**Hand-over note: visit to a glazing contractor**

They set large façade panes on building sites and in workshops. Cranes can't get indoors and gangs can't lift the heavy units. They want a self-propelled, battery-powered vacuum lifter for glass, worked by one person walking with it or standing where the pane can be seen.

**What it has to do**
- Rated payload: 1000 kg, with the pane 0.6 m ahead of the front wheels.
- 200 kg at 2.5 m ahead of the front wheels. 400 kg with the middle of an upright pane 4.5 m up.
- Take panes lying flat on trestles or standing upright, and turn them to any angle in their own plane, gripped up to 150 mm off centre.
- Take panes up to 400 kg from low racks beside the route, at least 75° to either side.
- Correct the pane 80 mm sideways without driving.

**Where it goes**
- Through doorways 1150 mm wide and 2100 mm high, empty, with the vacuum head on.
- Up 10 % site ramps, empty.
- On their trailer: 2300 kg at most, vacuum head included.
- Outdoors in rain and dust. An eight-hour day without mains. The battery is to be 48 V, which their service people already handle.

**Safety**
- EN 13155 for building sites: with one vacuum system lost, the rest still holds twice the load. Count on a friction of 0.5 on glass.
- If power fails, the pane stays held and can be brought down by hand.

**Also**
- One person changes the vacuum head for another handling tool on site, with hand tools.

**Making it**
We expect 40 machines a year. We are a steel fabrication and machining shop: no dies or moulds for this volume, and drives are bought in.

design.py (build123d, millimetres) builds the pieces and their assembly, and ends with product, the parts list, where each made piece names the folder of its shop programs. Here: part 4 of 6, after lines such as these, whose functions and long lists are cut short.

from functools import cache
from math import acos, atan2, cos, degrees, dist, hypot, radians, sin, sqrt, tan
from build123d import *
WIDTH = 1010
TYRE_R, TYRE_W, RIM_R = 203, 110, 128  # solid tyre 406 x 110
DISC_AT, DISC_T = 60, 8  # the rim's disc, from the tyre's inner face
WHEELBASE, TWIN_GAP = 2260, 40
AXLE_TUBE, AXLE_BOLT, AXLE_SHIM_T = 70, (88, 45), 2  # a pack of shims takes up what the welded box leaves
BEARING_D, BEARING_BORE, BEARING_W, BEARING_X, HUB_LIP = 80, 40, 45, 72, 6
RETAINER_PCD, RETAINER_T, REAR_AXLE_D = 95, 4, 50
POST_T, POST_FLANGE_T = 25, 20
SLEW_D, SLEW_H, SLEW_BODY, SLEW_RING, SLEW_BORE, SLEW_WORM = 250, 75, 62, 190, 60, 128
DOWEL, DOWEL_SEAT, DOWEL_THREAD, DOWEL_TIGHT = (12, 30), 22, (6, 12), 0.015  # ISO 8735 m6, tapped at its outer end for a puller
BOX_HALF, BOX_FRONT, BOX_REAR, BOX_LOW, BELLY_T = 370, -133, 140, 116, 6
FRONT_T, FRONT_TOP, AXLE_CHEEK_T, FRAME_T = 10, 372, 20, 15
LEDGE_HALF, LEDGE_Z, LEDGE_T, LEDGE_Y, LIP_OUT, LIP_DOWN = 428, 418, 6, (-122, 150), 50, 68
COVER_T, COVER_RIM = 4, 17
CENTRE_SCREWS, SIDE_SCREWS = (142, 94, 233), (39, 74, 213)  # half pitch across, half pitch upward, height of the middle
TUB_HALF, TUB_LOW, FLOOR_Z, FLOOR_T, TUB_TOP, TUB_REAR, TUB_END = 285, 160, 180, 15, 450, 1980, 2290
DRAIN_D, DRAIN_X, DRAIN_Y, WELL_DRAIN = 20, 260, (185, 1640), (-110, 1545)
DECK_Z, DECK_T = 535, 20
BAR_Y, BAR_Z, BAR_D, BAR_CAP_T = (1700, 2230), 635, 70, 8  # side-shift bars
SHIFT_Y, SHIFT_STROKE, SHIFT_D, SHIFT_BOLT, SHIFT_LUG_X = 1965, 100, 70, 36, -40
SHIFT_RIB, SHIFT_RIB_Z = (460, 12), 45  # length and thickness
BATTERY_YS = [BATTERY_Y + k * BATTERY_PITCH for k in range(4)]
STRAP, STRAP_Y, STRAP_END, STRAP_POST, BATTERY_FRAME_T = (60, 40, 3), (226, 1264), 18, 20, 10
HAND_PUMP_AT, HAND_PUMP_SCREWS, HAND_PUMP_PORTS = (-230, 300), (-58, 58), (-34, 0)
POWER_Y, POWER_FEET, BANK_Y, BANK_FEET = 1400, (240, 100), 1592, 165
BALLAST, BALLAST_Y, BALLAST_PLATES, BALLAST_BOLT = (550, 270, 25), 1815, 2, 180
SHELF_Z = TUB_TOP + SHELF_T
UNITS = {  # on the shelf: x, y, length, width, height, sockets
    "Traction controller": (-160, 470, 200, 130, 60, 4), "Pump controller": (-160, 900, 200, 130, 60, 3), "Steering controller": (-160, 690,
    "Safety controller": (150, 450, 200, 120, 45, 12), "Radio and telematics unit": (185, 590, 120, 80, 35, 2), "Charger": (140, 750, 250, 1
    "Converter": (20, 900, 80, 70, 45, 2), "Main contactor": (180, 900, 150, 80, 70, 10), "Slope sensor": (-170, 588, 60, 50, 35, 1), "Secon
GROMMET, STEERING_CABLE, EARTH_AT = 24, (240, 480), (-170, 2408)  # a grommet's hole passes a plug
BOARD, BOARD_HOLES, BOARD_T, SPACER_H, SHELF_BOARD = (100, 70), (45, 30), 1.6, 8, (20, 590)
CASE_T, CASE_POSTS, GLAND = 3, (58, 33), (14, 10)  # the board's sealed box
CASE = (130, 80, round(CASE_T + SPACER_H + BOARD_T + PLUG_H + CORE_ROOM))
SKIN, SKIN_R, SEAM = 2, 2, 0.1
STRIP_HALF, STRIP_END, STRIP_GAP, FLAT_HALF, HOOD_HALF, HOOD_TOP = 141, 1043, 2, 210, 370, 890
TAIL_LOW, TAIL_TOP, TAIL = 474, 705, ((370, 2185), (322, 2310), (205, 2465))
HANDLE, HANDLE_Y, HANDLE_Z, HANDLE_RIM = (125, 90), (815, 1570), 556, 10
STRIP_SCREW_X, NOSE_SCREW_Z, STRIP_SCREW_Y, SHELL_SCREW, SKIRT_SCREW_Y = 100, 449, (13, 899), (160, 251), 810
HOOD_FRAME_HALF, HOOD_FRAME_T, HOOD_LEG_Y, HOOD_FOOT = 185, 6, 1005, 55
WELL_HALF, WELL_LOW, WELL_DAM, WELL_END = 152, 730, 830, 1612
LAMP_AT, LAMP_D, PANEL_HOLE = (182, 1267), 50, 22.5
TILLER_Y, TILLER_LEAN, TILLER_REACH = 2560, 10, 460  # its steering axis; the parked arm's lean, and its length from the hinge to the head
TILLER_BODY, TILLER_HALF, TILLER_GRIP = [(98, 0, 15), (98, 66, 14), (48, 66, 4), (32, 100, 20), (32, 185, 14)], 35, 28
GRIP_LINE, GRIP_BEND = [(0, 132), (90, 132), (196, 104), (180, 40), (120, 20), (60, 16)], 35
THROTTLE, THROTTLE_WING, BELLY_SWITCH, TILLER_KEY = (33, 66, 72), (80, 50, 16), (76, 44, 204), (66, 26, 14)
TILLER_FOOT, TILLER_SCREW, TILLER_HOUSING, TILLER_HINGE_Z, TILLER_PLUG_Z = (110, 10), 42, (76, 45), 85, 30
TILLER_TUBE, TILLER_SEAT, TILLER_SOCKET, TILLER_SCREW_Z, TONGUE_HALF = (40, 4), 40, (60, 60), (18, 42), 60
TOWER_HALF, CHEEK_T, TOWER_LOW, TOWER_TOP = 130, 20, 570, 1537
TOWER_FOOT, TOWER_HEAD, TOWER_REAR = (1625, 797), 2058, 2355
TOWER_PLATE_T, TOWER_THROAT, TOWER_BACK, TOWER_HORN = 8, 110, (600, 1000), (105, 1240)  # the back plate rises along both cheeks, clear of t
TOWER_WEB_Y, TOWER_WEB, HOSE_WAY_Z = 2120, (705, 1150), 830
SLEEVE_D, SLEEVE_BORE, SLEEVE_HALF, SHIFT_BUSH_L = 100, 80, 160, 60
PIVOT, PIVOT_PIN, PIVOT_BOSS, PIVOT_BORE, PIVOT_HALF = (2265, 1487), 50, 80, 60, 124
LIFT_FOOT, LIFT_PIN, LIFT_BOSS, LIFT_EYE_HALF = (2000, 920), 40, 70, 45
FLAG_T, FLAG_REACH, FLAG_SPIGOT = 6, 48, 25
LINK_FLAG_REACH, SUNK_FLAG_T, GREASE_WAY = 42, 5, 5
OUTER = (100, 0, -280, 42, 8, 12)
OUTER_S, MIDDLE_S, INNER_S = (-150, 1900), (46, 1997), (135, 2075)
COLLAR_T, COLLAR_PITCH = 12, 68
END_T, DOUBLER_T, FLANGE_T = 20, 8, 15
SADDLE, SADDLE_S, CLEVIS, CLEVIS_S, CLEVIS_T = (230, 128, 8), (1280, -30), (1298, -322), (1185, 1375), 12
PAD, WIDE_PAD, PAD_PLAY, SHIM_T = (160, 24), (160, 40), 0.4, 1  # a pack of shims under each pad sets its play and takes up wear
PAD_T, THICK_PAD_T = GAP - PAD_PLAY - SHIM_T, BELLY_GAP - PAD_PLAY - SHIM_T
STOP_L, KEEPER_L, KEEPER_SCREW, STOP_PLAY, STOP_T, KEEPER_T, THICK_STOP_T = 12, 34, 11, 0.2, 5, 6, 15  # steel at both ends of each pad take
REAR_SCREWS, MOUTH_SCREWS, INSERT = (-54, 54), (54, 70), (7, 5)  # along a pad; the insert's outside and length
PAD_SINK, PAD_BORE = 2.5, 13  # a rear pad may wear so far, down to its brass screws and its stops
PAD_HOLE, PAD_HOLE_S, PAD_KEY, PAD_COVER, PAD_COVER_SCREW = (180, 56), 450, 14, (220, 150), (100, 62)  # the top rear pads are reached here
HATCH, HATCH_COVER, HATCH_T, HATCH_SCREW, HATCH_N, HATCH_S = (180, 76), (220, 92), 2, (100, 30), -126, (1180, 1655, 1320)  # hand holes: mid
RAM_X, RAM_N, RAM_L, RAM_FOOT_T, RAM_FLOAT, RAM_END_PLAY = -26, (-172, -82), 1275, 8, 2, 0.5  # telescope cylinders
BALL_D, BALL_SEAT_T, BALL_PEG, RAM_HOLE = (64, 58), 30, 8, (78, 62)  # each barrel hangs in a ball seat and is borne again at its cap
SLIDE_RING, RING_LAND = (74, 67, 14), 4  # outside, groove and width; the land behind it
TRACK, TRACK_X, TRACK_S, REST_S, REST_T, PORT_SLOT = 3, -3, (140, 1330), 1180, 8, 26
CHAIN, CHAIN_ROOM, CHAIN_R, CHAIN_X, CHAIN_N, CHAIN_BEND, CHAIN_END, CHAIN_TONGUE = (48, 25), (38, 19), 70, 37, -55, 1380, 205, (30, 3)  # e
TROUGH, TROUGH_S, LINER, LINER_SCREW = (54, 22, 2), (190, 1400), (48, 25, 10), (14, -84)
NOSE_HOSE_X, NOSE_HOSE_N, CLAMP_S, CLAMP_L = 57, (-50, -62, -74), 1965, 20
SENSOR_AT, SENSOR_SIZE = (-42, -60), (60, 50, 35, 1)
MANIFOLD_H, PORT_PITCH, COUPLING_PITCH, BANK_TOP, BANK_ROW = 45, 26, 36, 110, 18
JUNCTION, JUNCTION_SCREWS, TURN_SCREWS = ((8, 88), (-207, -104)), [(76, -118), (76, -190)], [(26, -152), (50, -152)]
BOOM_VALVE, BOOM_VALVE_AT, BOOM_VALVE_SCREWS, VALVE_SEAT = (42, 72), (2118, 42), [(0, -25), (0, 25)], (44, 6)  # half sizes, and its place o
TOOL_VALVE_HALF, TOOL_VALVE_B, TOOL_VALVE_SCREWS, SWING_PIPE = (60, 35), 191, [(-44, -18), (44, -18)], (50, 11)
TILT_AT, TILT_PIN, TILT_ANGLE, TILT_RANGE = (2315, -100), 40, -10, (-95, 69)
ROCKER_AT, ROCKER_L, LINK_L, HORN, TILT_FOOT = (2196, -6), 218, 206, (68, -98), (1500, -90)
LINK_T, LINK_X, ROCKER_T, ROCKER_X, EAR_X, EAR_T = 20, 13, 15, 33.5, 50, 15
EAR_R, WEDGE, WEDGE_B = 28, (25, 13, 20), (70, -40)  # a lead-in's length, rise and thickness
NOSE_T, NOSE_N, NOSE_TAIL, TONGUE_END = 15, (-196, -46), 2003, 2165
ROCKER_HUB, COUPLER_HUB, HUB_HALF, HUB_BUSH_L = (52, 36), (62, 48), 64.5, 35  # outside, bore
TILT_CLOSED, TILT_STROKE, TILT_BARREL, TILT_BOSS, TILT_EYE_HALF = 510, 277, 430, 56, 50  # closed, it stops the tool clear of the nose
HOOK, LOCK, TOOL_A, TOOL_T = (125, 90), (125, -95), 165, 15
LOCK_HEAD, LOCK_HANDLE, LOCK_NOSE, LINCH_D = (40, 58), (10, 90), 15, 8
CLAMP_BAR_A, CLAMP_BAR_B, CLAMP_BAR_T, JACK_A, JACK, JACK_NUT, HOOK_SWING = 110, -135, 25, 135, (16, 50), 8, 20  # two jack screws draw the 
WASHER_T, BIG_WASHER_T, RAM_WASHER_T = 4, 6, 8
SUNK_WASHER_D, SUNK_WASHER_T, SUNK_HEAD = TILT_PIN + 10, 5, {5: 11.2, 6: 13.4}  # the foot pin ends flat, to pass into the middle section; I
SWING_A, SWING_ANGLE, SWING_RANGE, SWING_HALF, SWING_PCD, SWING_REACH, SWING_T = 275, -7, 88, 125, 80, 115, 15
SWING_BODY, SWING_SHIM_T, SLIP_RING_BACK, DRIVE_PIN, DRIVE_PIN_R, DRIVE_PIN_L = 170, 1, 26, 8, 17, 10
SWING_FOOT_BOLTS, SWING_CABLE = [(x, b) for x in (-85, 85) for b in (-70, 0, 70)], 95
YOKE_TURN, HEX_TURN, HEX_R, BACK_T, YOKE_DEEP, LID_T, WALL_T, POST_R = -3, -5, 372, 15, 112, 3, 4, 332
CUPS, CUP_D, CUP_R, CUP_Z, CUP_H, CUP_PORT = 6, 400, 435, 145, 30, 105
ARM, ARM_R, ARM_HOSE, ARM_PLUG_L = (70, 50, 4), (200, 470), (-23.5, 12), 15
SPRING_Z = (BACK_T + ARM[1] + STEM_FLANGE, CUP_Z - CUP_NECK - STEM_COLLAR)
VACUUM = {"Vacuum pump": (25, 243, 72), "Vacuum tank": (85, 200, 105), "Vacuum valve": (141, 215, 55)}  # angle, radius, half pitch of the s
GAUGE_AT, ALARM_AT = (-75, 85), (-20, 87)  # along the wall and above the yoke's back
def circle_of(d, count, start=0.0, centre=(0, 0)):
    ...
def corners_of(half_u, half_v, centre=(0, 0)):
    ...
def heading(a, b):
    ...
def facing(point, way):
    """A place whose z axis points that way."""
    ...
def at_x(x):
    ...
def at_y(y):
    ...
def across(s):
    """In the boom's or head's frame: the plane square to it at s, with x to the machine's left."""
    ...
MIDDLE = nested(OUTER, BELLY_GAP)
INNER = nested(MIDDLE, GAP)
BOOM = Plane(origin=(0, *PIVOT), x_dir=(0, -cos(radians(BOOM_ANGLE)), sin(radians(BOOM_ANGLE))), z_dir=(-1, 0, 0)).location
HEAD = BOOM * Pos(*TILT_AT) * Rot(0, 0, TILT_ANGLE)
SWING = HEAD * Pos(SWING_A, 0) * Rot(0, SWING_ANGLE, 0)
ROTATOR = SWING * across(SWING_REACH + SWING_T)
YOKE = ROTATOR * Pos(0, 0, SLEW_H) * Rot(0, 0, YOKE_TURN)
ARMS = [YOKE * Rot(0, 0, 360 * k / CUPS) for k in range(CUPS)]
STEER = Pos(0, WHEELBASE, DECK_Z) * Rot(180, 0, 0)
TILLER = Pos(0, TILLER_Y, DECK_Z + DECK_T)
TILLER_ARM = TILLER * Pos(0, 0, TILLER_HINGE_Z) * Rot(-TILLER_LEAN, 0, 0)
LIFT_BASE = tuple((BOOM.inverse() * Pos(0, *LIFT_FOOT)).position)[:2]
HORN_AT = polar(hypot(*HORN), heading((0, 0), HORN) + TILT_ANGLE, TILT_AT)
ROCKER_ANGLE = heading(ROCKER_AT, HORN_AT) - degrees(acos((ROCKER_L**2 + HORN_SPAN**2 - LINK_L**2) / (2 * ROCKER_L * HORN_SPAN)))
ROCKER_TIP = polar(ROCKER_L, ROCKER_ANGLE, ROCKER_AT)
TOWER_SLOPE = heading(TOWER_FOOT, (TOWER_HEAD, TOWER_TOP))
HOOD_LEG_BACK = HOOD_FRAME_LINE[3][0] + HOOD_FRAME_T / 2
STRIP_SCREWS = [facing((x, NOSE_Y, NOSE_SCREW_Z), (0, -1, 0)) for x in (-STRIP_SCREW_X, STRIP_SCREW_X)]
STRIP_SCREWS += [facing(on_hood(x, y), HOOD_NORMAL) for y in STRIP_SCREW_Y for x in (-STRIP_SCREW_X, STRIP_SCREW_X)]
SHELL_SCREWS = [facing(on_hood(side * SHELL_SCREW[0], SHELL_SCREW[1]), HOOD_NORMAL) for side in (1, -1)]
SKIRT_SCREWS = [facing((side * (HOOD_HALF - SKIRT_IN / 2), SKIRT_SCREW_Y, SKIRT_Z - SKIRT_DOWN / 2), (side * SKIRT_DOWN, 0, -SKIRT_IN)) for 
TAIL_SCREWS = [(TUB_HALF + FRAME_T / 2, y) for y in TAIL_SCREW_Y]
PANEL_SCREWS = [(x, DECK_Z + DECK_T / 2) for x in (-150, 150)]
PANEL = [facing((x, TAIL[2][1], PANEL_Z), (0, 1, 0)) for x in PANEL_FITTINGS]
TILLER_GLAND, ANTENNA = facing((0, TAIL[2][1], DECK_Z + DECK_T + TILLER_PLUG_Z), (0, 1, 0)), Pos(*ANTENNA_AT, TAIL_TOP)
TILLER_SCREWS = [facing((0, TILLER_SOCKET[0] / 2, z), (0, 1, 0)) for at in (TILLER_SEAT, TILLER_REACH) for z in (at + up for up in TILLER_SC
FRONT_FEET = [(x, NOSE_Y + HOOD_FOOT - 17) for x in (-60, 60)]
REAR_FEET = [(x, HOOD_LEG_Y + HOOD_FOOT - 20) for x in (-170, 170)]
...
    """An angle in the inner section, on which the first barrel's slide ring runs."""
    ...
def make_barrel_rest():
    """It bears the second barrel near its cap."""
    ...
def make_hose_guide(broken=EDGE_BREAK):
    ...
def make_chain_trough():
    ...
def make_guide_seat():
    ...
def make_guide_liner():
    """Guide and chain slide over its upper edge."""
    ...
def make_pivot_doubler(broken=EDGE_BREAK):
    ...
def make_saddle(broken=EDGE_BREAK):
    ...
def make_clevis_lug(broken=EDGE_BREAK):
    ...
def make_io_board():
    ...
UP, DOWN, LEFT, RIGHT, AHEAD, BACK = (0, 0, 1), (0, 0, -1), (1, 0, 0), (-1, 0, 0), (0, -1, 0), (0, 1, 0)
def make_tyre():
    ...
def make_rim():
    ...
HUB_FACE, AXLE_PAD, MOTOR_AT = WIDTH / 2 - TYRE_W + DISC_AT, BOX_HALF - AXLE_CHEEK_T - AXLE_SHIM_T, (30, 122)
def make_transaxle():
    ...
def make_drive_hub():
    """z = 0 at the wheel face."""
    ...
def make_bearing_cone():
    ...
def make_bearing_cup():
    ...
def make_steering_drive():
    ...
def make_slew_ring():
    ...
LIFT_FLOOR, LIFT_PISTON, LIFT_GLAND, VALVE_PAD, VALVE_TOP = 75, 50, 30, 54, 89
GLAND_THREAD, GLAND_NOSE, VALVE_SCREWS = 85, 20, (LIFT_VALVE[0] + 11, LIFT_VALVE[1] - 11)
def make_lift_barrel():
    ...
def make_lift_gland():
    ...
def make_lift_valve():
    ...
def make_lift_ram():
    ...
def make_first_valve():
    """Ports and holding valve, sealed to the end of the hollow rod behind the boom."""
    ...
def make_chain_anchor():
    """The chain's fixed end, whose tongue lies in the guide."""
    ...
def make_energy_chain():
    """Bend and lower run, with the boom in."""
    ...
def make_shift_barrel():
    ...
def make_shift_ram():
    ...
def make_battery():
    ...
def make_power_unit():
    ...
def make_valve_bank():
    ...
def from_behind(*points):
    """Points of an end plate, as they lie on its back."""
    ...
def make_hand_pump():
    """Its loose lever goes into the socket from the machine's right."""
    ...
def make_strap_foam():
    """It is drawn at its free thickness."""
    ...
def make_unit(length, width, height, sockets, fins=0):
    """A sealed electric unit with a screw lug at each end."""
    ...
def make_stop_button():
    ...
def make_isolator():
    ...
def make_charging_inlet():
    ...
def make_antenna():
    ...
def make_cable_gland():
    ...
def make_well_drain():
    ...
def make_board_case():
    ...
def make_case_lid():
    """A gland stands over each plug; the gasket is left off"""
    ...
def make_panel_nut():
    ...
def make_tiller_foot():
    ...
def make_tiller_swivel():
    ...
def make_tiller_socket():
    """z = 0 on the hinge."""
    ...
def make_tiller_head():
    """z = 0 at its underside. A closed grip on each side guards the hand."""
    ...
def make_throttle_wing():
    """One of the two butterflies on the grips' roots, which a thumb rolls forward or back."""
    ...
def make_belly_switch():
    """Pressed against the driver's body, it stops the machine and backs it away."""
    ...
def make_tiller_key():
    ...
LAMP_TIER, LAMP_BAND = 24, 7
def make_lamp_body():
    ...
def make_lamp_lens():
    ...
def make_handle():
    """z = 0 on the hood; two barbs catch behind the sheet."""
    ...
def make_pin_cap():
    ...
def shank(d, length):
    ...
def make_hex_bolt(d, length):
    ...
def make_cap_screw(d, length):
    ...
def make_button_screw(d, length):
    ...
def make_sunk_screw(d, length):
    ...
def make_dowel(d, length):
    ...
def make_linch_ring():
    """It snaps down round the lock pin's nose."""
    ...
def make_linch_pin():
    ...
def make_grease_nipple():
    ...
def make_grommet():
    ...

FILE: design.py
def make_hose_clamp():
    """z = 0 on the middle of its hoses, and the web is at +z."""
    with BuildPart() as clamp:
        block((-CLAMP_L / 2, CLAMP_L / 2), (NOSE_HOSE_N[0] + 8, NOSE_HOSE_N[-1] - 8), (-6.5, INNER[0] - INNER[4] - NOSE_HOSE_X))
        for n in NOSE_HOSE_N:
            rod(10, (-CLAMP_L / 2, n, 0), (CLAMP_L / 2, n, 0), Mode.SUBTRACT)
    return clamp.part


def make_board_spacer():
    with BuildPart() as spacer:
        with BuildSketch():
            RegularPolygon(2.75, 6, major_radius=False)
        extrude(amount=SPACER_H)
        shank(3, CASE_T + 5)
        drill(3, SPACER_H - 2, Pos(0, 0, SPACER_H))
    return spacer.part


# ---------------------------------------------------------------- where each copy sits, and the body that it moves with
def on(body, *places):
    return [(body, p.location if isinstance(p, Plane) else p) for p in places]


def over(place, spots, z=0.0):
    return [place * Pos(*p, z) for p in spots]


def raised(copies, z):
    return [(body, place * Pos(0, 0, z)) for body, place in copies]


def pair(frame, near, t):
    """Two plates, one on each side of the frame's middle."""
    return [frame * Pos(0, 0, near), frame * Pos(0, 0, -near - t)]


def ends(frame, half):
    """Two places that look outward from the frame's middle."""
    return [frame * Pos(0, 0, half), frame * Pos(0, 0, -half) * FLIP]


def behind(s):
    """The back of a boom section's end plate."""
    return BOOM * across(s) * Rot(0, 180, 0)


FLIP, HERE, ACROSS = Rot(180, 0, 0), Location(), Plane.YZ.location
WHEELS = [(f"{name} {kind}wheel", facing((side * x, y, TYRE_R), (side, 0, 0)))
          for kind, x, y in (("", WIDTH / 2 - TYRE_W, 0), ("rear ", TWIN_GAP, WHEELBASE)) for name, side in (("left", 1), ("right", -1))]
REAR_HUBS = raised(WHEELS[2:], BEARING_X - TWIN_GAP)
BEARINGS = [place for _, place in REAR_HUBS]
FRONT = at_y(BOX_FRONT - FRONT_T).location
BARS = [ACROSS * Pos(y, BAR_Z) for y in BAR_Y]
BAR_CAPS = [p for bar in BARS for p in ends(bar, TUB_HALF + FRAME_T)]
SHIFTER = Pos(-TUB_HALF - FRAME_T, SHIFT_Y, BAR_Z)
LIFT = BOOM * Pos(*LIFT_BASE) * Rot(0, 0, heading(LIFT_BASE, CLEVIS))
TILTER = BOOM * Pos(*TILT_FOOT) * Rot(0, 0, heading(TILT_FOOT, ROCKER_TIP))
ROCKER = BOOM * Pos(*ROCKER_AT) * Rot(0, 0, ROCKER_ANGLE)
LINK = BOOM * Pos(*ROCKER_TIP) * Rot(0, 0, heading(ROCKER_TIP, HORN_AT))
RAMS = [BOOM * Pos(s, n, -RAM_X) for s, n in zip((MIDDLE_S[0], INNER_S[0]), RAM_N)]
PINS = [  # pin, body, place (x toward the keeper's tail), grip, keeper, end washer
    ("Pivot pin", "tower", ACROSS * Pos(*PIVOT, TOWER_HALF + CHEEK_T) * Rot(0, 0, PIVOT_FLAG) * FLIP, TOWER_GRIP, "Pin keeper", "Large washer"),
    ("Clevis pin", "outer boom", BOOM * Pos(*CLEVIS, -CLEVIS_HALF) * Rot(0, 0, CLEVIS_FLAG), CLEVIS_GRIP, "Pin keeper", "Large washer"),
    ("Lift foot pin", "tower", ACROSS * Pos(*LIFT_FOOT, -TOWER_HALF - CHEEK_T) * Rot(0, 0, LIFT_FLAG), TOWER_GRIP, "Pin keeper", "Sunk washer"),
    ("Tilt pin", "inner boom", BOOM * Pos(*TILT_AT, -INNER[0] - NOSE_T) * Rot(0, 0, TILT_FLAG), NOSE_GRIP, "Pin keeper", "Large washer"),
    ("Rocker pin", "inner boom", BOOM * Pos(*ROCKER_AT, -INNER[0] - NOSE_T) * Rot(0, 0, ROCKER_FLAG), NOSE_GRIP, "Pin keeper", "Pin washer"),
    ("Tilt foot pin", "inner boom", BOOM * Pos(*TILT_FOOT, INNER[0]) * Rot(0, 180, 0), TAIL_GRIP, "Sunk keeper", "Sunk washer"),
    ("Link pin", "rocker", ROCKER * Pos(ROCKER_L, 0, ROCKER_X + ROCKER_T) * Rot(0, 180, 0), LINK_GRIP, "Link keeper", "Pin washer"),
    ("Link pin", "coupler", HEAD * Pos(*HORN, ROCKER_X + ROCKER_T) * Rot(0, 0, HORN_FLAG) * FLIP, LINK_GRIP, "Link keeper", "Pin washer")]
KEEPERS = {name: [(body, place * FLIP) for _, body, place, _, flag, _ in PINS if flag == name] for name in ("Pin keeper", "Link keeper", "Sunk keeper")}
TIPS = {name: [(body, place * Pos(0, 0, grip)) for _, body, place, grip, _, end in PINS if end == name] for name in ("Pin washer", "Large washer", "Sunk washer")}
LOCKER = HEAD * Pos(*LOCK, -EAR_X - EAR_T)
STEMS = [(f"stem {k}", arm * Pos(CUP_R, 0)) for k, arm in enumerate(ARMS, 1)]
CUP_SEATS = [(f"cup {k}", place * Pos(0, 0, CUP_Z)) for k, (_, place) in enumerate(STEMS, 1)]
ARM_TUBES = on("yoke", *(arm * Plane((ARM_R[0], 0, BACK_T + ARM[1] / 2), (0, 1, 0), (1, 0, 0)).location for arm in ARMS))
SMALL_WASHERS = TIPS["Pin washer"] + [(body, place * Pos(0, 0, BACK_T) * FLIP) for body, place in STEMS]
LARGE_WASHERS = TIPS["Large washer"] + on("steering", *(place * Pos(0, 0, BEARING_W) for place in BEARINGS))
REAR_PADS = on("inner boom", *(BOOM * p for p in rear_pads(INNER, INNER_S))) + on("middle boom", *(BOOM * p for p in rear_pads(MIDDLE, MIDDLE_S)))
MOUTHS = on("middle boom", *(BOOM * p for p in mouth_pads(MIDDLE, MIDDLE_S))) + on("outer boom", *(BOOM * p for p in mouth_pads(OUTER, OUTER_S)))
MOUTH_PADS = [(body, place * Pos(0, 0, -(MIDDLE if body == "middle boom" else OUTER)[4]) * FLIP) for body, place in MOUTHS]
STOP_AT, KEEPER_AT = PAD_END + STOP_L / 2, PAD_END + KEEPER_L / 2
HATCHES = [(f"{name} boom", BOOM * Pos(s, HATCH_N, -section[0]) * FLIP) for name, section, s in zip(("middle", "inner"), (MIDDLE, INNER), HATCH_S)]
HATCHES += on("inner boom", BOOM * Pos(HATCH_S[2], HATCH_N, INNER[0]))
LINERS = [(f"{name} boom", BOOM * across(s - LINER[2])) for name, s in (("middle", MIDDLE_S[0]), ("inner", INNER_S[0]))]
RAM_ENDS = [(f"{name} boom", behind(s - RAM_END_PLAY) * Pos(-RAM_X, n)) for name, s, n in zip(("outer", "middle"), (OUTER_S[0], MIDDLE_S[0]), RAM_N)]
SWING_ARMS = [SWING * Pos(0, side * (SWING_HALF + SWING_SHIM_T)) * Rot(-90 * side, 0, 0) for side in (1, -1)]
SWING_PLATE, TOOL_VALVE = SWING * across(SWING_REACH), HEAD * across(TOOL_A + TOOL_T) * Pos(0, TOOL_VALVE_B)
SENSOR = behind(OUTER_S[0]) * Pos(-SENSOR_AT[0], SENSOR_AT[1])
CASES = on("chassis", Pos(*SHELF_BOARD, SHELF_Z)) + on("yoke", *(YOKE * case for case in YOKE_CASES))
SPACERS = [(body, p) for body, place in CASES for p in over(place, corners_of(*BOARD_HOLES), CASE_T)]
GAUGES, ALARMS = ([YOKE * circuit * Rot(0, 0, HEX_TURN) * facing((WALL_APOTHEM + WALL_T / 2, u, z), (1, 0, 0)) for circuit in CIRCUITS] for u, z in (GAUGE_AT, ALARM_AT))
DRAIN = Pos(*WELL_DRAIN, WELL_LOW + SKIN / 2)
LAMP = Pos(*LAMP_AT, HOOD_TOP)
TILLER_HEAD = TILLER_ARM * Pos(0, 0, TILLER_REACH)
HAND_PUMP = Plane((HAND_PUMP_AT[0], TUB_REAR, HAND_PUMP_AT[1]), (-1, 0, 0), (0, 1, 0)).location
NOSE_VALVE = BOOM * Plane((*BOOM_VALVE_AT, 0), (1, 0, 0), (0, 1, 0)).location
CLAMP_BAR = HEAD * Plane((0, CLAMP_BAR_B, 0), (1, 0, 0), (0, -1, 0)).location
PAD_LID = BOOM * on_back(OUTER).location


def pad_screws_of(copies, along, z=0.0):
    return [(body, p * Pos(0, 0, z)) for body, place in copies for p in pad_screws([place], along)]


PLACES = {
    "Floor": on("chassis", Pos(0, 0, FLOOR_Z - FLOOR_T)),
    "Keel": on("chassis", HERE),
    "Side plate": on("chassis", *pair(ACROSS, TUB_HALF, FRAME_T)),
    "Front bulkhead": on("chassis", at_y(BOX_REAR)),
    "Rear bulkhead": on("chassis", at_y(TUB_REAR)),
    "Tail deck": on("chassis", Pos(0, 0, DECK_Z)),
    "Axle cheek": on("chassis", *pair(ACROSS, BOX_HALF - AXLE_CHEEK_T, AXLE_CHEEK_T)),
    "Axle shim": on("chassis", *pair(ACROSS * Pos(0, TYRE_R), AXLE_PAD, AXLE_SHIM_T)),
    "Front plate": on("chassis", at_y(BOX_FRONT)),
    "Ledge": on("chassis", HERE),
    "Skirt tab": on("chassis", *(Pos(0, SKIRT_SCREW_Y) * Rot(0, 0, a) for a in (0, 180))),
    "Belly plate": on("chassis", Pos(0, 0, BOX_LOW - BELLY_T)),
    "Belly screw": on("chassis", *(Pos(*p, BOX_LOW - BELLY_T) * FLIP for p in BELLY_SCREWS)),
    "Centre cover": on("chassis", FRONT * Pos(0, CENTRE_SCREWS[2])),
    "Side cover": on("chassis", *(FRONT * Pos(x, screws[2]) for x, screws in COVERS[1:])),
    "Cover screw": on("chassis", *over(FRONT, COVER_SCREWS, COVER_T)),
    "Transaxle": on("chassis", Pos(0, 0, TYRE_R)),
    "Drive hub": raised(WHEELS[:2], DISC_AT),
    "Axle bolt": on("chassis", *(p for end in ends(ACROSS * Pos(0, TYRE_R), BOX_HALF) for p in over(end, AXLE_BOLTS))),
    "Tyre": WHEELS,
    "Rim": WHEELS,
    "Wheel bolt": [(body, p) for body, place in WHEELS for p in over(place, WHEEL_BOLTS, DISC_AT + DISC_T)],
    "Steering drive": on("chassis", STEER),
    "Steering ring": on("steering", STEER),
    "Steering bolt": on("chassis", *over(Pos(0, WHEELBASE), SLEW_BASE, DECK_Z + DECK_T)) + on("steering", *over(STEER, SLEW_OUTPUT, SLEW_H + POST_FLANGE_T)),
    "Steering flange": on("steering", STEER * Pos(0, 0, SLEW_H)),
    "Steering post": on("steering", ACROSS * Pos(WHEELBASE, TYRE_R, -POST_T / 2)),
    "Rear axle": on("steering", ACROSS * Pos(WHEELBASE, TYRE_R)),
    "Rear hub": REAR_HUBS,
    "Bearing cup": REAR_HUBS,
    "Bearing cone": on("steering", *BEARINGS),
    "Bearing retainer": raised(REAR_HUBS, BEARING_W),
    "Retainer screw": [(body, p) for body, place in REAR_HUBS for p in over(place, circle_of(RETAINER_PCD, 4), BEARING_W + RETAINER_T)],
    "Ballast plate": on("chassis", *(Pos(0, BALLAST_Y, FLOOR_Z + k * BALLAST[2]) for k in range(BALLAST_PLATES))),
    "Ballast bolt": on("chassis", *(Pos(x, BALLAST_Y, FLOOR_Z + BALLAST_PLATES * BALLAST[2]) for x in (-BALLAST_BOLT, BALLAST_BOLT))),
    "Battery frame": on("chassis", Pos(0, 0, FLOOR_Z)),
    "Battery": on("chassis", *(Pos(0, y, FLOOR_Z) for y in BATTERY_YS)),
    "Strap post": on("chassis", *(Pos(0, y, FLOOR_Z) for y in STRAP_Y)),
    "Battery strap": on("chassis", Pos(0, STRAP_Y[1] + STRAP_END, STRAP_Z + STRAP[1] / 2) * Rot(90, 0, 0)),
    "Strap foam": on("chassis", Pos(0, 0, STRAP_Z)),
    "Strap bolt": on("chassis", *(Pos(0, y, STRAP_Z + STRAP[1]) for y in STRAP_Y)),
    "Hand pump": on("chassis", HAND_PUMP),
    "Power unit": on("chassis", Pos(0, POWER_Y, FLOOR_Z)),
    "Valve bank": on("chassis", Pos(0, BANK_Y, FLOOR_Z)),
    "Foot bolt": on("chassis", *over(HERE, [*corners_of(*POWER_FEET, (0, POWER_Y)), (-BANK_FEET, BANK_Y), (BANK_FEET, BANK_Y)], FLOOR_Z + 8)),
    "Shelf": on("chassis", Pos(0, 0, TUB_TOP)),
    "Shelf screw": on("chassis", *over(HERE, SHELF_SCREWS, SHELF_Z)),
    **{name: on("chassis", Pos(x, y, SHELF_Z)) for name, (x, y, *_) in UNITS.items()},
    "Unit screw": on("chassis", *over(HERE, UNIT_SCREWS, SHELF_Z + 4)) + on("yoke", *over(YOKE, VACUUM_SCREWS + TRAP_SCREWS, BACK_T + 4)),
    "Board case": CASES,
    "Board spacer": SPACERS,
    "IO board": raised(CASES, CASE_T + SPACER_H),
    "Board screw": raised(SPACERS, SPACER_H + BOARD_T),
    "Case lid": raised(CASES, CASE[2]),
    "Case screw": [(body, p) for body, place in CASES for p in over(place, corners_of(*CASE_POSTS), CASE[2] + CASE_T)],
    "Hood frame": on("chassis", HERE),
    "Boom well": on("chassis", HERE),
    "Well end": on("chassis", at_y(HOOD_LEG_BACK + SKIN), at_y(WELL_END)),
    "Well drain": on("chassis", DRAIN),
    "Frame screw": on("chassis", *over(HERE, FRONT_FEET, LEDGE_Z + HOOD_FRAME_T), *over(HERE, REAR_FEET, SHELF_Z + HOOD_FRAME_T)),
    **{name: on("chassis", HERE) for name in ("Centre strip", "Tail panel", *(f"{side} {piece}" for side in ("Left", "Right") for piece in ("hood side", "shoulder", "nose corner")))},
    "Tail top": on("chassis", HERE, Pos(0, 0, 2 * TAIL_TOP - SKIN) * Rot(0, 180, 0)),

    "Hood screw": on("chassis", *STRIP_SCREWS, *SHELL_SCREWS, *SKIRT_SCREWS, *(Pos(side * x, y, TAIL_TOP) for side in (1, -1) for x, y in TAIL_SCREWS),
                     *(facing((x, TAIL[2][1], z), (0, 1, 0)) for x, z in PANEL_SCREWS)),
    "Handle": on("chassis", *(Plane((side * HOOD_HALF, y, HANDLE_Z), (0, side, 0), (side, 0, 0)) for side in (1, -1) for y in HANDLE_Y)),
    "Lamp body": on("chassis", LAMP),
    "Lamp lens": on("chassis", *(LAMP * Pos(0, 0, 4 + k * (LAMP_TIER + LAMP_BAND)) for k in range(3))),
    "Stop button": on("chassis", PANEL[2]),
    "Isolator": on("chassis", PANEL[1]),
    "Charging inlet": on("chassis", PANEL[0]),
    "Antenna": on("chassis", ANTENNA),
    "Cable gland": on("chassis", TILLER_GLAND),
    "Earth screw": on("chassis", Pos(*EARTH_AT, DECK_Z + DECK_T)),
    "Panel nut": on("chassis", *(place * Pos(0, 0, -SKIN) * FLIP for place in (LAMP, *PANEL, ANTENNA, TILLER_GLAND, DRAIN)))
    + on("yoke", *(place * Pos(0, 0, -WALL_T) * FLIP for place in GAUGES + ALARMS)),
    "Tiller foot": on("chassis", TILLER),
    "Tiller foot screw": on("chassis", *over(TILLER, corners_of(TILLER_SCREW, TILLER_SCREW), TILLER_FOOT[1])),
    "Tiller swivel": on("tiller swivel", TILLER),
    "Tiller socket": on("tiller", TILLER_ARM),
    "Tiller arm": on("tiller", TILLER_ARM * Pos(0, 0, TILLER_SEAT)),
    "Tiller screw": on("tiller", *(TILLER_ARM * screw for screw in TILLER_SCREWS)),
    **{name: on("tiller", TILLER_HEAD) for name in ("Tiller head", "Belly switch")},
    "Throttle wing": on("tiller", *(TILLER_HEAD * Pos(0, 0, GRIP_LINE[0][1]) * Rot(0, 0, turn) for turn in (0, 180))),
    "Tiller key": on("tiller", *(TILLER_HEAD * Pos(side * TILLER_KEY[0], 0, TILLER_BODY[1][1]) for side in (1, -1))),
    "Shift bar": on("chassis", *BARS),
    "Bar cap": on("chassis", *BAR_CAPS),
    "Bar bolt": raised(on("chassis", *BAR_CAPS), BAR_CAP_T),
    "Shift barrel": on("chassis", SHIFTER),
    "Shift ram": on("tower", SHIFTER),
    "Flange bolt": on("chassis", *(ACROSS * Pos(*p, -TUB_HALF - FRAME_T - FLANGE_T) * FLIP for p in SHIFT_BOLTS)),
    "Seat bolt": [(body, BOOM * across(s - BALL_SEAT_T) * Pos(*p) * FLIP) for body, s, bolts in zip(("middle boom", "inner boom"), (MIDDLE_S[0], INNER_S[0]), RAM_BOLTS) for p in bolts],
    "Ram bolt": on("tower", ACROSS * Pos(SHIFT_Y, BAR_Z, SHIFT_LUG_X + FRAME_T)) + raised(RAM_ENDS[1:], RAM_WASHER_T),
    "Ram washer": RAM_ENDS[1:],
    "First valve": RAM_ENDS[:1],
    "Valve bolt": raised(RAM_ENDS[:1], MANIFOLD_H),
    "Tower cheek": on("tower", *pair(ACROSS, TOWER_HALF, CHEEK_T)),
    "Tower front": on("tower", Pos(0, *TOWER_FOOT) * Rot(TOWER_SLOPE, 0, 0) * Pos(0, 0, -2 * TOWER_PLATE_T)),
    "Tower back": on("tower", at_y(TOWER_REAR - 10)),
    "Tower web": on("tower", at_y(TOWER_WEB_Y)),
    "Shift lug": on("tower", at_x(SHIFT_LUG_X)),
    "Shift rib": on("tower", *pair(Pos((SHIFT_LUG_X - TOWER_HALF) / 2, SHIFT_Y, BAR_Z), SHIFT_RIB_Z, SHIFT_RIB[1])),
    "Shift sleeve": on("tower", *BARS),
    "Shift bush": on("tower", *(p for bar in BARS for p in ends(bar, SLEEVE_HALF))),
    "Lift boss": on("tower", *ends(ACROSS * Pos(*LIFT_FOOT), LIFT_EYE_HALF + 1)),
    **{name: [(body, place) for pin, body, place, *_ in PINS if pin == name] for name, *_ in PINS},
    **KEEPERS,
    "Keeper screw": pad_screws_of(KEEPERS["Pin keeper"], [FLAG_REACH], FLAG_T),
    "Link keeper screw": pad_screws_of(KEEPERS["Link keeper"], [LINK_FLAG_REACH], FLAG_T),
    "Sunk keeper screw": pad_screws_of(KEEPERS["Sunk keeper"], [FLAG_REACH], SUNK_FLAG_T),
    "Lock pin": on("coupler", LOCKER),
    "Lock handle": on("coupler", LOCKER * facing((0, -LOCK_HANDLE[1] / 2, HANDLE_AT), (0, 1, 0))),
    **{name: on("coupler", LOCKER * Pos(0, 0, LINCH_AT)) for name in ("Linch pin", "Linch ring")},
    "Pin washer": SMALL_WASHERS,
    "Pin screw": raised(SMALL_WASHERS, WASHER_T),
    "Large washer": LARGE_WASHERS,
    "Pin bolt": raised(LARGE_WASHERS, BIG_WASHER_T),
    "Sunk washer": TIPS["Sunk washer"],
    "Pin cap": TIPS["Sunk washer"][:1],
    "Sunk screw": raised(TIPS["Sunk washer"], SUNK_WASHER_T),
    "Grease nipple": on("tower", *(bar * nipple_seat(SLEEVE_D) for bar in BARS)) + raised(KEEPERS["Pin keeper"][:2], FLAG_T)
    + on("rocker", ROCKER * nipple_seat(ROCKER_HUB[0])) + on("coupler", HEAD * nipple_seat(COUPLER_HUB[0])) + on("lift barrel", LIFT * LIFT_NIPPLE_SEAT),
    "Grommet": on("chassis", at_y(TUB_REAR).location * Pos(*STEERING_CABLE, FRAME_T)) + on("swing", SWING_ARMS[0] * Pos(SWING_CABLE, 0, SWING_T)),
    **{name: on("lift barrel", LIFT) for name in ("Lift barrel", "Lift gland", "Lift valve")},
    "Valve screw": on("lift barrel", *(LIFT * facing((x, VALVE_TOP, 0), (0, 1, 0)) for x in VALVE_SCREWS)),
    "Lift ram": on("lift ram", LIFT * Pos(dist(LIFT_BASE, CLEVIS), 0)),
    **{f"{side} {name} shell": on(f"{name} boom", BOOM) for side in ("Left", "Right") for name in ("outer", "middle", "inner")},
    "Outer end plate": on("outer boom", BOOM * across(OUTER_S[0])),
    "Middle end plate": on("middle boom", BOOM * across(MIDDLE_S[0])),
    "Inner end plate": on("inner boom", BOOM * across(INNER_S[0])),
    "Outer collar": on("outer boom", *(BOOM * across(OUTER_S[1] - COLLAR_T - back) for back in (COLLAR_PITCH, 0))),
    "Middle collar": on("middle boom", BOOM * across(MIDDLE_S[1] - COLLAR_T)),
    "Nose collar": on("inner boom", BOOM * across(NOSE_COLLAR_S)),
    **{name: on("outer boom", BOOM) for name in ("Hose guide", "Chain anchor")},
    **{name: on("inner boom", BOOM) for name in ("Chain trough", "Energy chain", "Barrel track", "Valve seat")},
    "Barrel rest": on("inner boom", BOOM * across(REST_S)),
    "Guide seat": on("outer boom", BOOM * Pos(0, GUIDE_N) * Rot(90, 0, 0)),
    "Guide screw": on("outer boom", *(BOOM * facing(p, (0, 1, 0)) for p in GUIDE_SCREWS)),
    "Anchor screw": raised(on("outer boom", BOOM * facing(ANCHOR_SCREW, (0, 1, 0))), CHAIN_TONGUE[1]),
    "Chain screw": on("inner boom", *(BOOM * across(INNER_S[0]) * Pos(*p) * FLIP for p in CHAIN_SCREWS)),
    "Guide liner": LINERS,
    "Liner screw": [(body, p * FLIP) for body, place in LINERS for p in over(place, LINER_SCREWS)],
    "Hatch cover": HATCHES,
    "Pad cover": on("outer boom", PAD_LID),
    "Hatch screw": [(body, p) for body, place in HATCHES for p in over(place, corners_of(*HATCH_SCREW), HATCH_T)] + on("outer boom", *over(PAD_LID, corners_of(*PAD_COVER_SCREW), HATCH_T)),
    "Pivot boss": on("outer boom", BOOM),
    "Pivot bush": on("outer boom", *ends(BOOM, PIVOT_HALF)),
    "Pivot doubler": on("outer boom", *pair(BOOM, OUTER[0], DOUBLER_T)),
    "Saddle": on("outer boom", *(BOOM * Pos(s, OUTER[2]) * Rot(90, 0, 0) for s in SADDLE_S)),
    "Clevis lug": on("outer boom", *pair(BOOM, CLEVIS_HALF - CLEVIS_T, CLEVIS_T)),
    "Boom junction": on("outer boom", behind(OUTER_S[0])),
    "Turn block": on("inner boom", behind(INNER_S[0])),
    "Boom valve": on("inner boom", NOSE_VALVE),
    "Tool valve": on("coupler", TOOL_VALVE),
    "Manifold screw": on("outer boom", *over(behind(OUTER_S[0]), from_behind(*JUNCTION_SCREWS), MANIFOLD_H)) + on("inner boom", *over(behind(INNER_S[0]), from_behind(*TURN_SCREWS), MANIFOLD_H))
    + on("coupler", *over(TOOL_VALVE, TOOL_VALVE_SCREWS, MANIFOLD_H)) + on("inner boom", *over(NOSE_VALVE, BOOM_VALVE_SCREWS, MANIFOLD_H))
    + on("chassis", *over(HAND_PUMP, [(0, up) for up in HAND_PUMP_SCREWS], MANIFOLD_H)),
    "Boom angle sensor": on("outer boom", SENSOR),
    "Sensor screw": on("outer boom", *over(SENSOR, [(-40, 0), (40, 0)], 4)) + on("swing", *over(SWING_PLATE * FLIP, SLIP_STATOR, 4)),
    "First barrel": on("middle boom", RAMS[0]),
    "First seat": on("middle boom", RAMS[0]),
    "Slide ring": on("middle boom", RAMS[0] * facing((RAM_L - RING_LAND, 0, 0), RIGHT)),
    "First ram": on("outer boom", RAMS[0]),
    "Second barrel": on("inner boom", RAMS[1]),
    "Second seat": on("inner boom", RAMS[1]),
    "Second ram": on("middle boom", RAMS[1]),
    "Pad shim": REAR_PADS + MOUTH_PADS[:-2],
    "Wide pad shim": MOUTH_PADS[-2:],
    "Pad stop": pad_screws_of(REAR_PADS[:-2], (-STOP_AT, STOP_AT)) + pad_screws_of(MOUTH_PADS[:-2], [-STOP_AT]),
    "Thick pad stop": pad_screws_of(REAR_PADS[-2:], (-STOP_AT, STOP_AT)) + pad_screws_of(MOUTH_PADS[-2:], [-STOP_AT]),
    "Rear pad": raised(REAR_PADS[:-2], SHIM_T),
    "Thick rear pad": raised(REAR_PADS[-2:], SHIM_T),
    "Pad screw": pad_screws_of(REAR_PADS[:-2], REAR_SCREWS, SHIM_T + PAD_T - PAD_SINK),
    "Long pad screw": pad_screws_of(REAR_PADS[-2:], REAR_SCREWS, SHIM_T + THICK_PAD_T - PAD_SINK),
    "Mouth pad": raised(MOUTH_PADS[:-2], SHIM_T),
    "Thick mouth pad": raised(MOUTH_PADS[-2:], SHIM_T),
    "Pad insert": pad_screws_of(MOUTH_PADS, MOUTH_SCREWS, SHIM_T + INSERT[1]),
    "Mouth screw": pad_screws_of(MOUTHS[:6], MOUTH_SCREWS),
    "Long mouth screw": pad_screws_of(MOUTHS[6:], MOUTH_SCREWS),
    "Pad keeper": pad_screws_of(MOUTH_PADS[:-2], [KEEPER_AT]),
    "Thick pad keeper": pad_screws_of(MOUTH_PADS[-2:], [KEEPER_AT]),
    "Middle keeper screw": pad_screws_of(MOUTHS[:6], [PAD_END + KEEPER_SCREW]),
    "Outer keeper screw": pad_screws_of(MOUTHS[6:-2], [PAD_END + KEEPER_SCREW]),
    "Thick keeper screw": pad_screws_of(MOUTHS[-2:], [PAD_END + KEEPER_SCREW]),
    "Hose clamp": on("inner boom", *(BOOM * Pos(CLAMP_S, 0) * Rot(0, turn, 0) * Pos(0, 0, NOSE_HOSE_X) for turn in (0, 180))),
    "Tilt boss": on("inner boom", *ends(BOOM * Pos(*TILT_FOOT), TILT_EYE_HALF + 1)),
    "Nose plate": on("inner boom", *pair(BOOM, INNER[0], NOSE_T)),
    "Tilt barrel": on("tilt barrel", TILTER),
    "Tilt ram": on("tilt ram", TILTER * Pos(dist(TILT_FOOT, ROCKER_TIP), 0)),
    "Rocker hub": on("rocker", ROCKER),
    "Rocker plate": on("rocker", *pair(ROCKER, ROCKER_X, ROCKER_T)),
    "Rocker bush": on("rocker", *ends(ROCKER, HUB_HALF)),
    "Tilt link": on("link", *pair(LINK, LINK_X, LINK_T)),
    "Link bush": on("link", *(place * Pos(x, 0, LINK_T) for place in pair(LINK, LINK_X, LINK_T) for x in (0, LINK_L))),
    "Link spacer": on("link", HEAD * Pos(*HORN, 0.5 - LINK_X)),
    "Coupler hub": on("coupler", HEAD),
    "Coupler plate": on("coupler", *pair(HEAD, ROCKER_X, ROCKER_T)),
    "Coupler web": on("coupler", HEAD * across(TOOL_A - COLLAR_T - 8)),
    "Coupler bush": on("coupler", *ends(HEAD, HUB_HALF)),
    "Tool plate": on("coupler", HEAD * across(TOOL_A)),
    "Tool ear": on("coupler", *pair(HEAD, EAR_X, EAR_T)),
    "Ear wedge": on("coupler", *(HEAD * Plane((HOOK[0] - EAR_R, b, side * EAR_X), (1, 0, 0), (0, -side, 0)).location for side in (1, -1) for b in WEDGE_B)),
    "Hook bar": on("coupler", HEAD * Pos(*HOOK)),
    "Clamp bar": on("coupler", CLAMP_BAR),
    "Jack screw": on("coupler", *over(CLAMP_BAR, JACKS, CLAMP_BAR_B - COUPLER_LOW + JACK[1])),
    "Jack nut": on("coupler", *over(CLAMP_BAR, JACKS, CLAMP_BAR_T)),
    "Swing actuator": on("coupler", HEAD * Pos(SWING_A, 0)),
    "Swing shaft": on("swing", SWING),
    "Actuator bolt": on("coupler", *(HEAD * across(TOOL_A) * Pos(*p) * FLIP for p in SWING_FOOT_BOLTS)),
    "Swing arm": on("swing", *SWING_ARMS),
    "Swing shim": raised(on("swing", *SWING_ARMS), -SWING_SHIM_T),
    "Swing plate": on("swing", SWING_PLATE),
    "Dowel": on("swing", *(p for arm in SWING_ARMS for p in over(arm, SWING_DOWELS, SWING_T - DOWEL[1])), *over(SWING_PLATE * FLIP, SLEW_BASE_DOWELS, -DOWEL[1]))
    + on("yoke", *over(YOKE, SLEW_RING_DOWELS, BACK_T - DOWEL[1])),
    "Swing bolt": on("swing", *(p for arm in SWING_ARMS for p in over(arm, SWING_BOLTS, SWING_T)), *over(SWING_PLATE * FLIP, SLEW_BASE)),
    "Rotation drive": on("swing", ROTATOR),
    "Rotation ring": on("yoke", YOKE * Pos(0, 0, -SLEW_H)),
    "Slip ring stator": on("swing", SWING_PLATE),
    "Slip ring rotor": on("yoke", YOKE * Pos(0, 0, -SLEW_H - SWING_T)),
    "Yoke back": on("yoke", YOKE),
    "Yoke bolt": on("yoke", *over(YOKE, SLEW_OUTPUT, BACK_T)),
    "Yoke wall": on("yoke", *(YOKE * Pos(0, 0, BACK_T) * Rot(0, 0, HEX_TURN + a) for a in (0, 180))),
    "Lid post": on("yoke", *over(YOKE, LID_SCREWS, BACK_T)),
    "Yoke lid": on("yoke", YOKE * Pos(0, 0, YOKE_DEEP)),
    "Lid screw": on("yoke", *over(YOKE, LID_SCREWS, YOKE_DEEP + LID_T)),
    "Yoke arm": ARM_TUBES,
    "Arm plug": raised(ARM_TUBES, ARM_R[1] - ARM_R[0]),
    "Stem bush": on("yoke", *(place * Pos(0, 0, BACK_T + ARM[1]) for _, place in STEMS)),
    "Cup spring": on("yoke", *(place * Pos(0, 0, SPRING_Z[0]) for _, place in STEMS)),
    "Cup stem": raised(STEMS, BACK_T),
    "Cup ball": raised(STEMS, CUP_Z),
    "Cup buffer": raised(STEMS, CUP_Z),
    "Cup disc": CUP_SEATS,
    "Cup pad": CUP_SEATS,
    **{name: on("yoke", *(YOKE * Rot(0, 0, angle + turn) * Pos(r, 0, BACK_T) for turn in (0, 180))) for name, (angle, r, _) in VACUUM.items()},
    "Water trap": on("yoke", *(YOKE * trap for trap in TRAPS)),
    "Vacuum gauge": on("yoke", *GAUGES),
    "Alarm unit": on("yoke", *ALARMS),
}


def copies(name, piece):
    return [place * piece for _, place in PLACES[name]]


if __name__ == "__main__":
    assembly = Compound(children=[
        *copies("Floor", make_floor()),  # Floor
        *copies("Keel", make_keel()),  # Keel
        *copies("Side plate", make_side_plate()),  # Side plate
        *copies("Front bulkhead", make_front_bulkhead()),  # Front bulkhead
        *copies("Rear bulkhead", make_rear_bulkhead()),  # Rear bulkhead
        *copies("Tail deck", make_tail_deck()),  # Tail deck
        *copies("Axle cheek", make_axle_cheek()),  # Axle cheek
        *copies("Axle shim", make_axle_shim()),  # Axle shim
        *copies("Front plate", make_front_plate()),  # Front plate
        *copies("Ledge", make_ledge()),  # Ledge
        *copies("Skirt tab", make_skirt_tab()),  # Skirt tab
        *copies("Belly plate", make_belly_plate()),  # Belly plate
        *copies("Belly screw", make_button_screw(8, 16)),  # Belly screw
        *copies("Centre cover", make_centre_cover()),  # Centre cover
        *copies("Side cover", make_side_cover()),  # Side cover
        *copies("Cover screw", make_button_screw(8, 16)),  # Cover screw
        *copies("Transaxle", make_transaxle()),  # Transaxle
        *copies("Drive hub", make_drive_hub()),  # Drive hub
        *copies("Axle bolt", make_hex_bolt(12, 40)),  # Axle bolt
        *copies("Tyre", make_tyre()),  # Tyre
        *copies("Rim", make_rim()),  # Rim
        *copies("Wheel bolt", make_hex_bolt(14, 25)),  # Wheel bolt
        *copies("Steering drive", make_steering_drive()),  # Steering drive
        *copies("Steering ring", make_slew_ring()),  # Steering ring
        *copies("Steering bolt", make_hex_bolt(12, 40)),  # Steering bolt
        *copies("Steering flange", make_steering_flange()),  # Steering flange
        *copies("Steering post", make_steering_post()),  # Steering post
        *copies("Rear axle", make_rear_axle()),  # Rear axle
        *copies("Rear hub", make_rear_hub()),  # Rear hub
        *copies("Bearing cup", make_bearing_cup()),  # Bearing cup
        *copies("Bearing cone", make_bearing_cone()),  # Bearing cone
        *copies("Bearing retainer", make_bearing_retainer()),  # Bearing retainer
        *copies("Retainer screw", make_button_screw(6, 16)),  # Retainer screw
        *copies("Ballast plate", make_ballast_plate()),  # Ballast plate
        *copies("Ballast bolt", make_hex_bolt(16, 70)),  # Ballast bolt
        *copies("Battery frame", make_battery_frame()),  # Battery frame
        *copies("Battery", make_battery()),  # Battery
        *copies("Strap post", make_strap_post()),  # Strap post
        *copies("Battery strap", make_battery_strap()),  # Battery strap
        *copies("Strap foam", make_strap_foam()),  # Strap foam
        *copies("Strap bolt", make_hex_bolt(10, 25)),  # Strap bolt
        *copies("Power unit", make_power_unit()),  # Power unit
        *copies("Valve bank", make_valve_bank()),  # Valve bank
        *copies("Hand pump", make_hand_pump()),  # Hand pump
        *copies("Foot bolt", make_hex_bolt(10, 25)),  # Foot bolt
        *copies("Shelf", make_shelf()),  # Shelf
        *copies("Shelf screw", make_button_screw(8, 16)),  # Shelf screw
        *copies("Traction controller", make_unit(*UNITS["Traction controller"][2:], fins=8)),  # Traction controller
        *copies("Pump controller", make_unit(*UNITS["Pump controller"][2:], fins=8)),  # Pump controller
        *copies("Steering controller", make_unit(*UNITS["Steering controller"][2:], fins=8)),  # Steering controller
        *copies("Safety controller", make_unit(*UNITS["Safety controller"][2:])),  # Safety controller
        *copies("Radio and telematics unit", make_unit(*UNITS["Radio and telematics unit"][2:])),  # Radio and telematics unit
        *copies("Charger", make_unit(*UNITS["Charger"][2:], fins=8)),  # Charger
        *copies("Converter", make_unit(*UNITS["Converter"][2:], fins=8)),  # Converter
        *copies("Second converter", make_unit(*UNITS["Second converter"][2:], fins=8)),  # Second converter
        *copies("Main contactor", make_unit(*UNITS["Main contactor"][2:])),  # Main contactor
        *copies("Slope sensor", make_unit(*UNITS["Slope sensor"][2:])),  # Slope sensor
        *copies("Unit screw", make_cap_screw(5, 10)),  # Unit screw
        *copies("Board case", make_board_case()),  # Board case
        *copies("Board spacer", make_board_spacer()),  # Board spacer
        *copies("IO board", make_io_board()),  # IO board
        *copies("Board screw", make_cap_screw(3, 6)),  # Board screw

        *copies("Case lid", make_case_lid()),  # Case lid
        *copies("Case screw", make_cap_screw(3, 10)),  # Case screw
        *copies("Hood frame", make_hood_frame()),  # Hood frame
        *copies("Boom well", make_boom_well()),  # Boom well
        *copies("Well end", make_well_end()),  # Well end
        *copies("Well drain", make_well_drain()),  # Well drain
        *copies("Frame screw", make_button_screw(6, 12)),  # Frame screw
        *copies("Centre strip", make_centre_strip()),  # Centre strip
        *copies("Tail panel", make_tail_panel()),  # Tail panel
        *copies("Left hood side", make_left_hood_side()),  # Left hood side
        *copies("Left shoulder", make_left_shoulder()),  # Left shoulder
        *copies("Left nose corner", make_left_nose_corner()),  # Left nose corner
        *copies("Right hood side", make_right_hood_side()),  # Right hood side
        *copies("Right shoulder", make_right_shoulder()),  # Right shoulder
        *copies("Right nose corner", make_right_nose_corner()),  # Right nose corner
        *copies("Tail top", make_tail_top()),  # Tail top
        *copies("Hood screw", make_button_screw(6, 10)),  # Hood screw
        *copies("Handle", make_handle()),  # Handle
        *copies("Lamp body", make_lamp_body()),  # Lamp body
        *copies("Lamp lens", make_lamp_lens()),  # Lamp lens
        *copies("Stop button", make_stop_button()),  # Stop button
        *copies("Isolator", make_isolator()),  # Isolator
        *copies("Charging inlet", make_charging_inlet()),  # Charging inlet
        *copies("Antenna", make_antenna()),  # Antenna
        *copies("Cable gland", make_cable_gland()),  # Cable gland
        *copies("Earth screw", make_button_screw(6, 10)),  # Earth screw
        *copies("Panel nut", make_panel_nut()),  # Panel nut
        *copies("Tiller foot", make_tiller_foot()),  # Tiller foot
        *copies("Tiller foot screw", make_button_screw(8, 25)),  # Tiller foot screw
        *copies("Tiller swivel", make_tiller_swivel()),  # Tiller swivel
        *copies("Tiller socket", make_tiller_socket()),  # Tiller socket
        *copies("Tiller arm", make_tiller_arm()),  # Tiller arm
        *copies("Tiller screw", make_button_screw(6, 16)),  # Tiller screw
        *copies("Tiller head", make_tiller_head()),  # Tiller head
        *copies("Throttle wing", make_throttle_wing()),  # Throttle wing
        *copies("Belly switch", make_belly_switch()),  # Belly switch
        *copies("Tiller key", make_tiller_key()),  # Tiller key
        *copies("Shift bar", make_shift_bar()),  # Shift bar
        *copies("Bar cap", make_bar_cap()),  # Bar cap
        *copies("Bar bolt", make_hex_bolt(12, 30)),  # Bar bolt
        *copies("Shift barrel", make_shift_barrel()),  # Shift barrel
        *copies("Shift ram", make_shift_ram()),  # Shift ram
        *copies("Flange bolt", make_hex_bolt(10, 30)),  # Flange bolt
        *copies("Ram bolt", make_hex_bolt(16, 40)),  # Ram bolt
        *copies("Ram washer", make_ram_washer()),  # Ram washer
        *copies("First valve", make_first_valve()),  # First valve
        *copies("Valve bolt", make_hex_bolt(16, 70)),  # Valve bolt
        *copies("Tower cheek", make_tower_cheek()),  # Tower cheek
        *copies("Tower front", make_tower_front()),  # Tower front
        *copies("Tower back", make_tower_back()),  # Tower back
        *copies("Tower web", make_tower_web()),  # Tower web
        *copies("Shift lug", make_shift_lug()),  # Shift lug
        *copies("Shift rib", make_shift_rib()),  # Shift rib
        *copies("Shift sleeve", make_shift_sleeve()),  # Shift sleeve
        *copies("Shift bush", make_shift_bush()),  # Shift bush
        *copies("Lift boss", make_lift_boss()),  # Lift boss
        *copies("Pivot pin", make_pivot_pin()),  # Pivot pin
        *copies("Pin keeper", make_pin_keeper()),  # Pin keeper
        *copies("Keeper screw", make_button_screw(10, 20)),  # Keeper screw
        *copies("Link keeper", make_link_keeper()),  # Link keeper
        *copies("Link keeper screw", make_button_screw(8, 20)),  # Link keeper screw
        *copies("Sunk keeper", make_sunk_keeper()),  # Sunk keeper
        *copies("Sunk keeper screw", make_sunk_screw(6, 12)),  # Sunk keeper screw
        *copies("Rocker pin", make_rocker_pin()),  # Rocker pin
        *copies("Link pin", make_link_pin()),  # Link pin
        *copies("Lock pin", make_lock_pin()),  # Lock pin
        *copies("Lock handle", make_dowel(*LOCK_HANDLE)),  # Lock handle
        *copies("Linch pin", make_linch_pin()),  # Linch pin
        *copies("Linch ring", make_linch_ring()),  # Linch ring
        *copies("Lift foot pin", make_lift_foot_pin()),  # Lift foot pin
        *copies("Tilt pin", make_tilt_pin()),  # Tilt pin
        *copies("Tilt foot pin", make_tilt_foot_pin()),  # Tilt foot pin
        *copies("Pin washer", make_pin_washer()),  # Pin washer
        *copies("Pin screw", make_button_screw(8, 16)),  # Pin screw
        *copies("Large washer", make_large_washer()),  # Large washer
        *copies("Pin bolt", make_hex_bolt(12, 25)),  # Pin bolt
        *copies("Sunk washer", make_sunk_washer()),  # Sunk washer
        *copies("Pin cap", make_pin_cap()),  # Pin cap
        *copies("Sunk screw", make_sunk_screw(6, 12)),  # Sunk screw
        *copies("Grease nipple", make_grease_nipple()),  # Grease nipple
        *copies("Grommet", make_grommet()),  # Grommet
        *copies("Lift barrel", make_lift_barrel()),  # Lift barrel
        *copies("Lift gland", make_lift_gland()),  # Lift gland
        *copies("Lift valve", make_lift_valve()),  # Lift valve
        *copies("Valve screw", make_cap_screw(8, 45)),  # Valve screw
        *copies("Lift ram", make_lift_ram()),  # Lift ram
        *copies("Left outer shell", make_left_outer_shell()),  # Left outer shell
        *copies("Left middle shell", make_left_middle_shell()),  # Left middle shell
        *copies("Left inner shell", make_left_inner_shell()),  # Left inner shell
        *copies("Right outer shell", make_right_outer_shell()),  # Right outer shell
        *copies("Right middle shell", make_right_middle_shell()),  # Right middle shell
        *copies("Right inner shell", make_right_inner_shell()),  # Right inner shell
        *copies("Outer end plate", make_outer_end_plate()),  # Outer end plate
        *copies("Middle end plate", make_middle_end_plate()),  # Middle end plate
        *copies("Inner end plate", make_inner_end_plate()),  # Inner end plate
        *copies("Outer collar", make_outer_collar()),  # Outer collar
        *copies("Middle collar", make_middle_collar()),  # Middle collar
        *copies("Nose collar", make_nose_collar()),  # Nose collar
        *copies("Hose guide", make_hose_guide()),  # Hose guide
        *copies("Guide seat", make_guide_seat()),  # Guide seat
        *copies("Guide screw", make_button_screw(6, 10)),  # Guide screw
        *copies("Chain anchor", make_chain_anchor()),  # Chain anchor
        *copies("Anchor screw", make_button_screw(5, 6)),  # Anchor screw
        *copies("Energy chain", make_energy_chain()),  # Energy chain
        *copies("Chain screw", make_cap_screw(5, 30)),  # Chain screw
        *copies("Chain trough", make_chain_trough()),  # Chain trough
        *copies("Barrel track", make_barrel_track()),  # Barrel track
        *copies("Barrel rest", make_barrel_rest()),  # Barrel rest
        *copies("Guide liner", make_guide_liner()),  # Guide liner
        *copies("Liner screw", make_button_screw(5, 20)),  # Liner screw
        *copies("Hatch cover", make_hatch_cover()),  # Hatch cover
        *copies("Pad cover", make_pad_cover()),  # Pad cover
        *copies("Hatch screw", make_button_screw(6, 8)),  # Hatch screw
        *copies("Pivot boss", make_pivot_boss()),  # Pivot boss
        *copies("Pivot bush", make_pivot_bush()),  # Pivot bush
        *copies("Pivot doubler", make_pivot_doubler()),  # Pivot doubler
        *copies("Saddle", make_saddle()),  # Saddle
        *copies("Clevis lug", make_clevis_lug()),  # Clevis lug
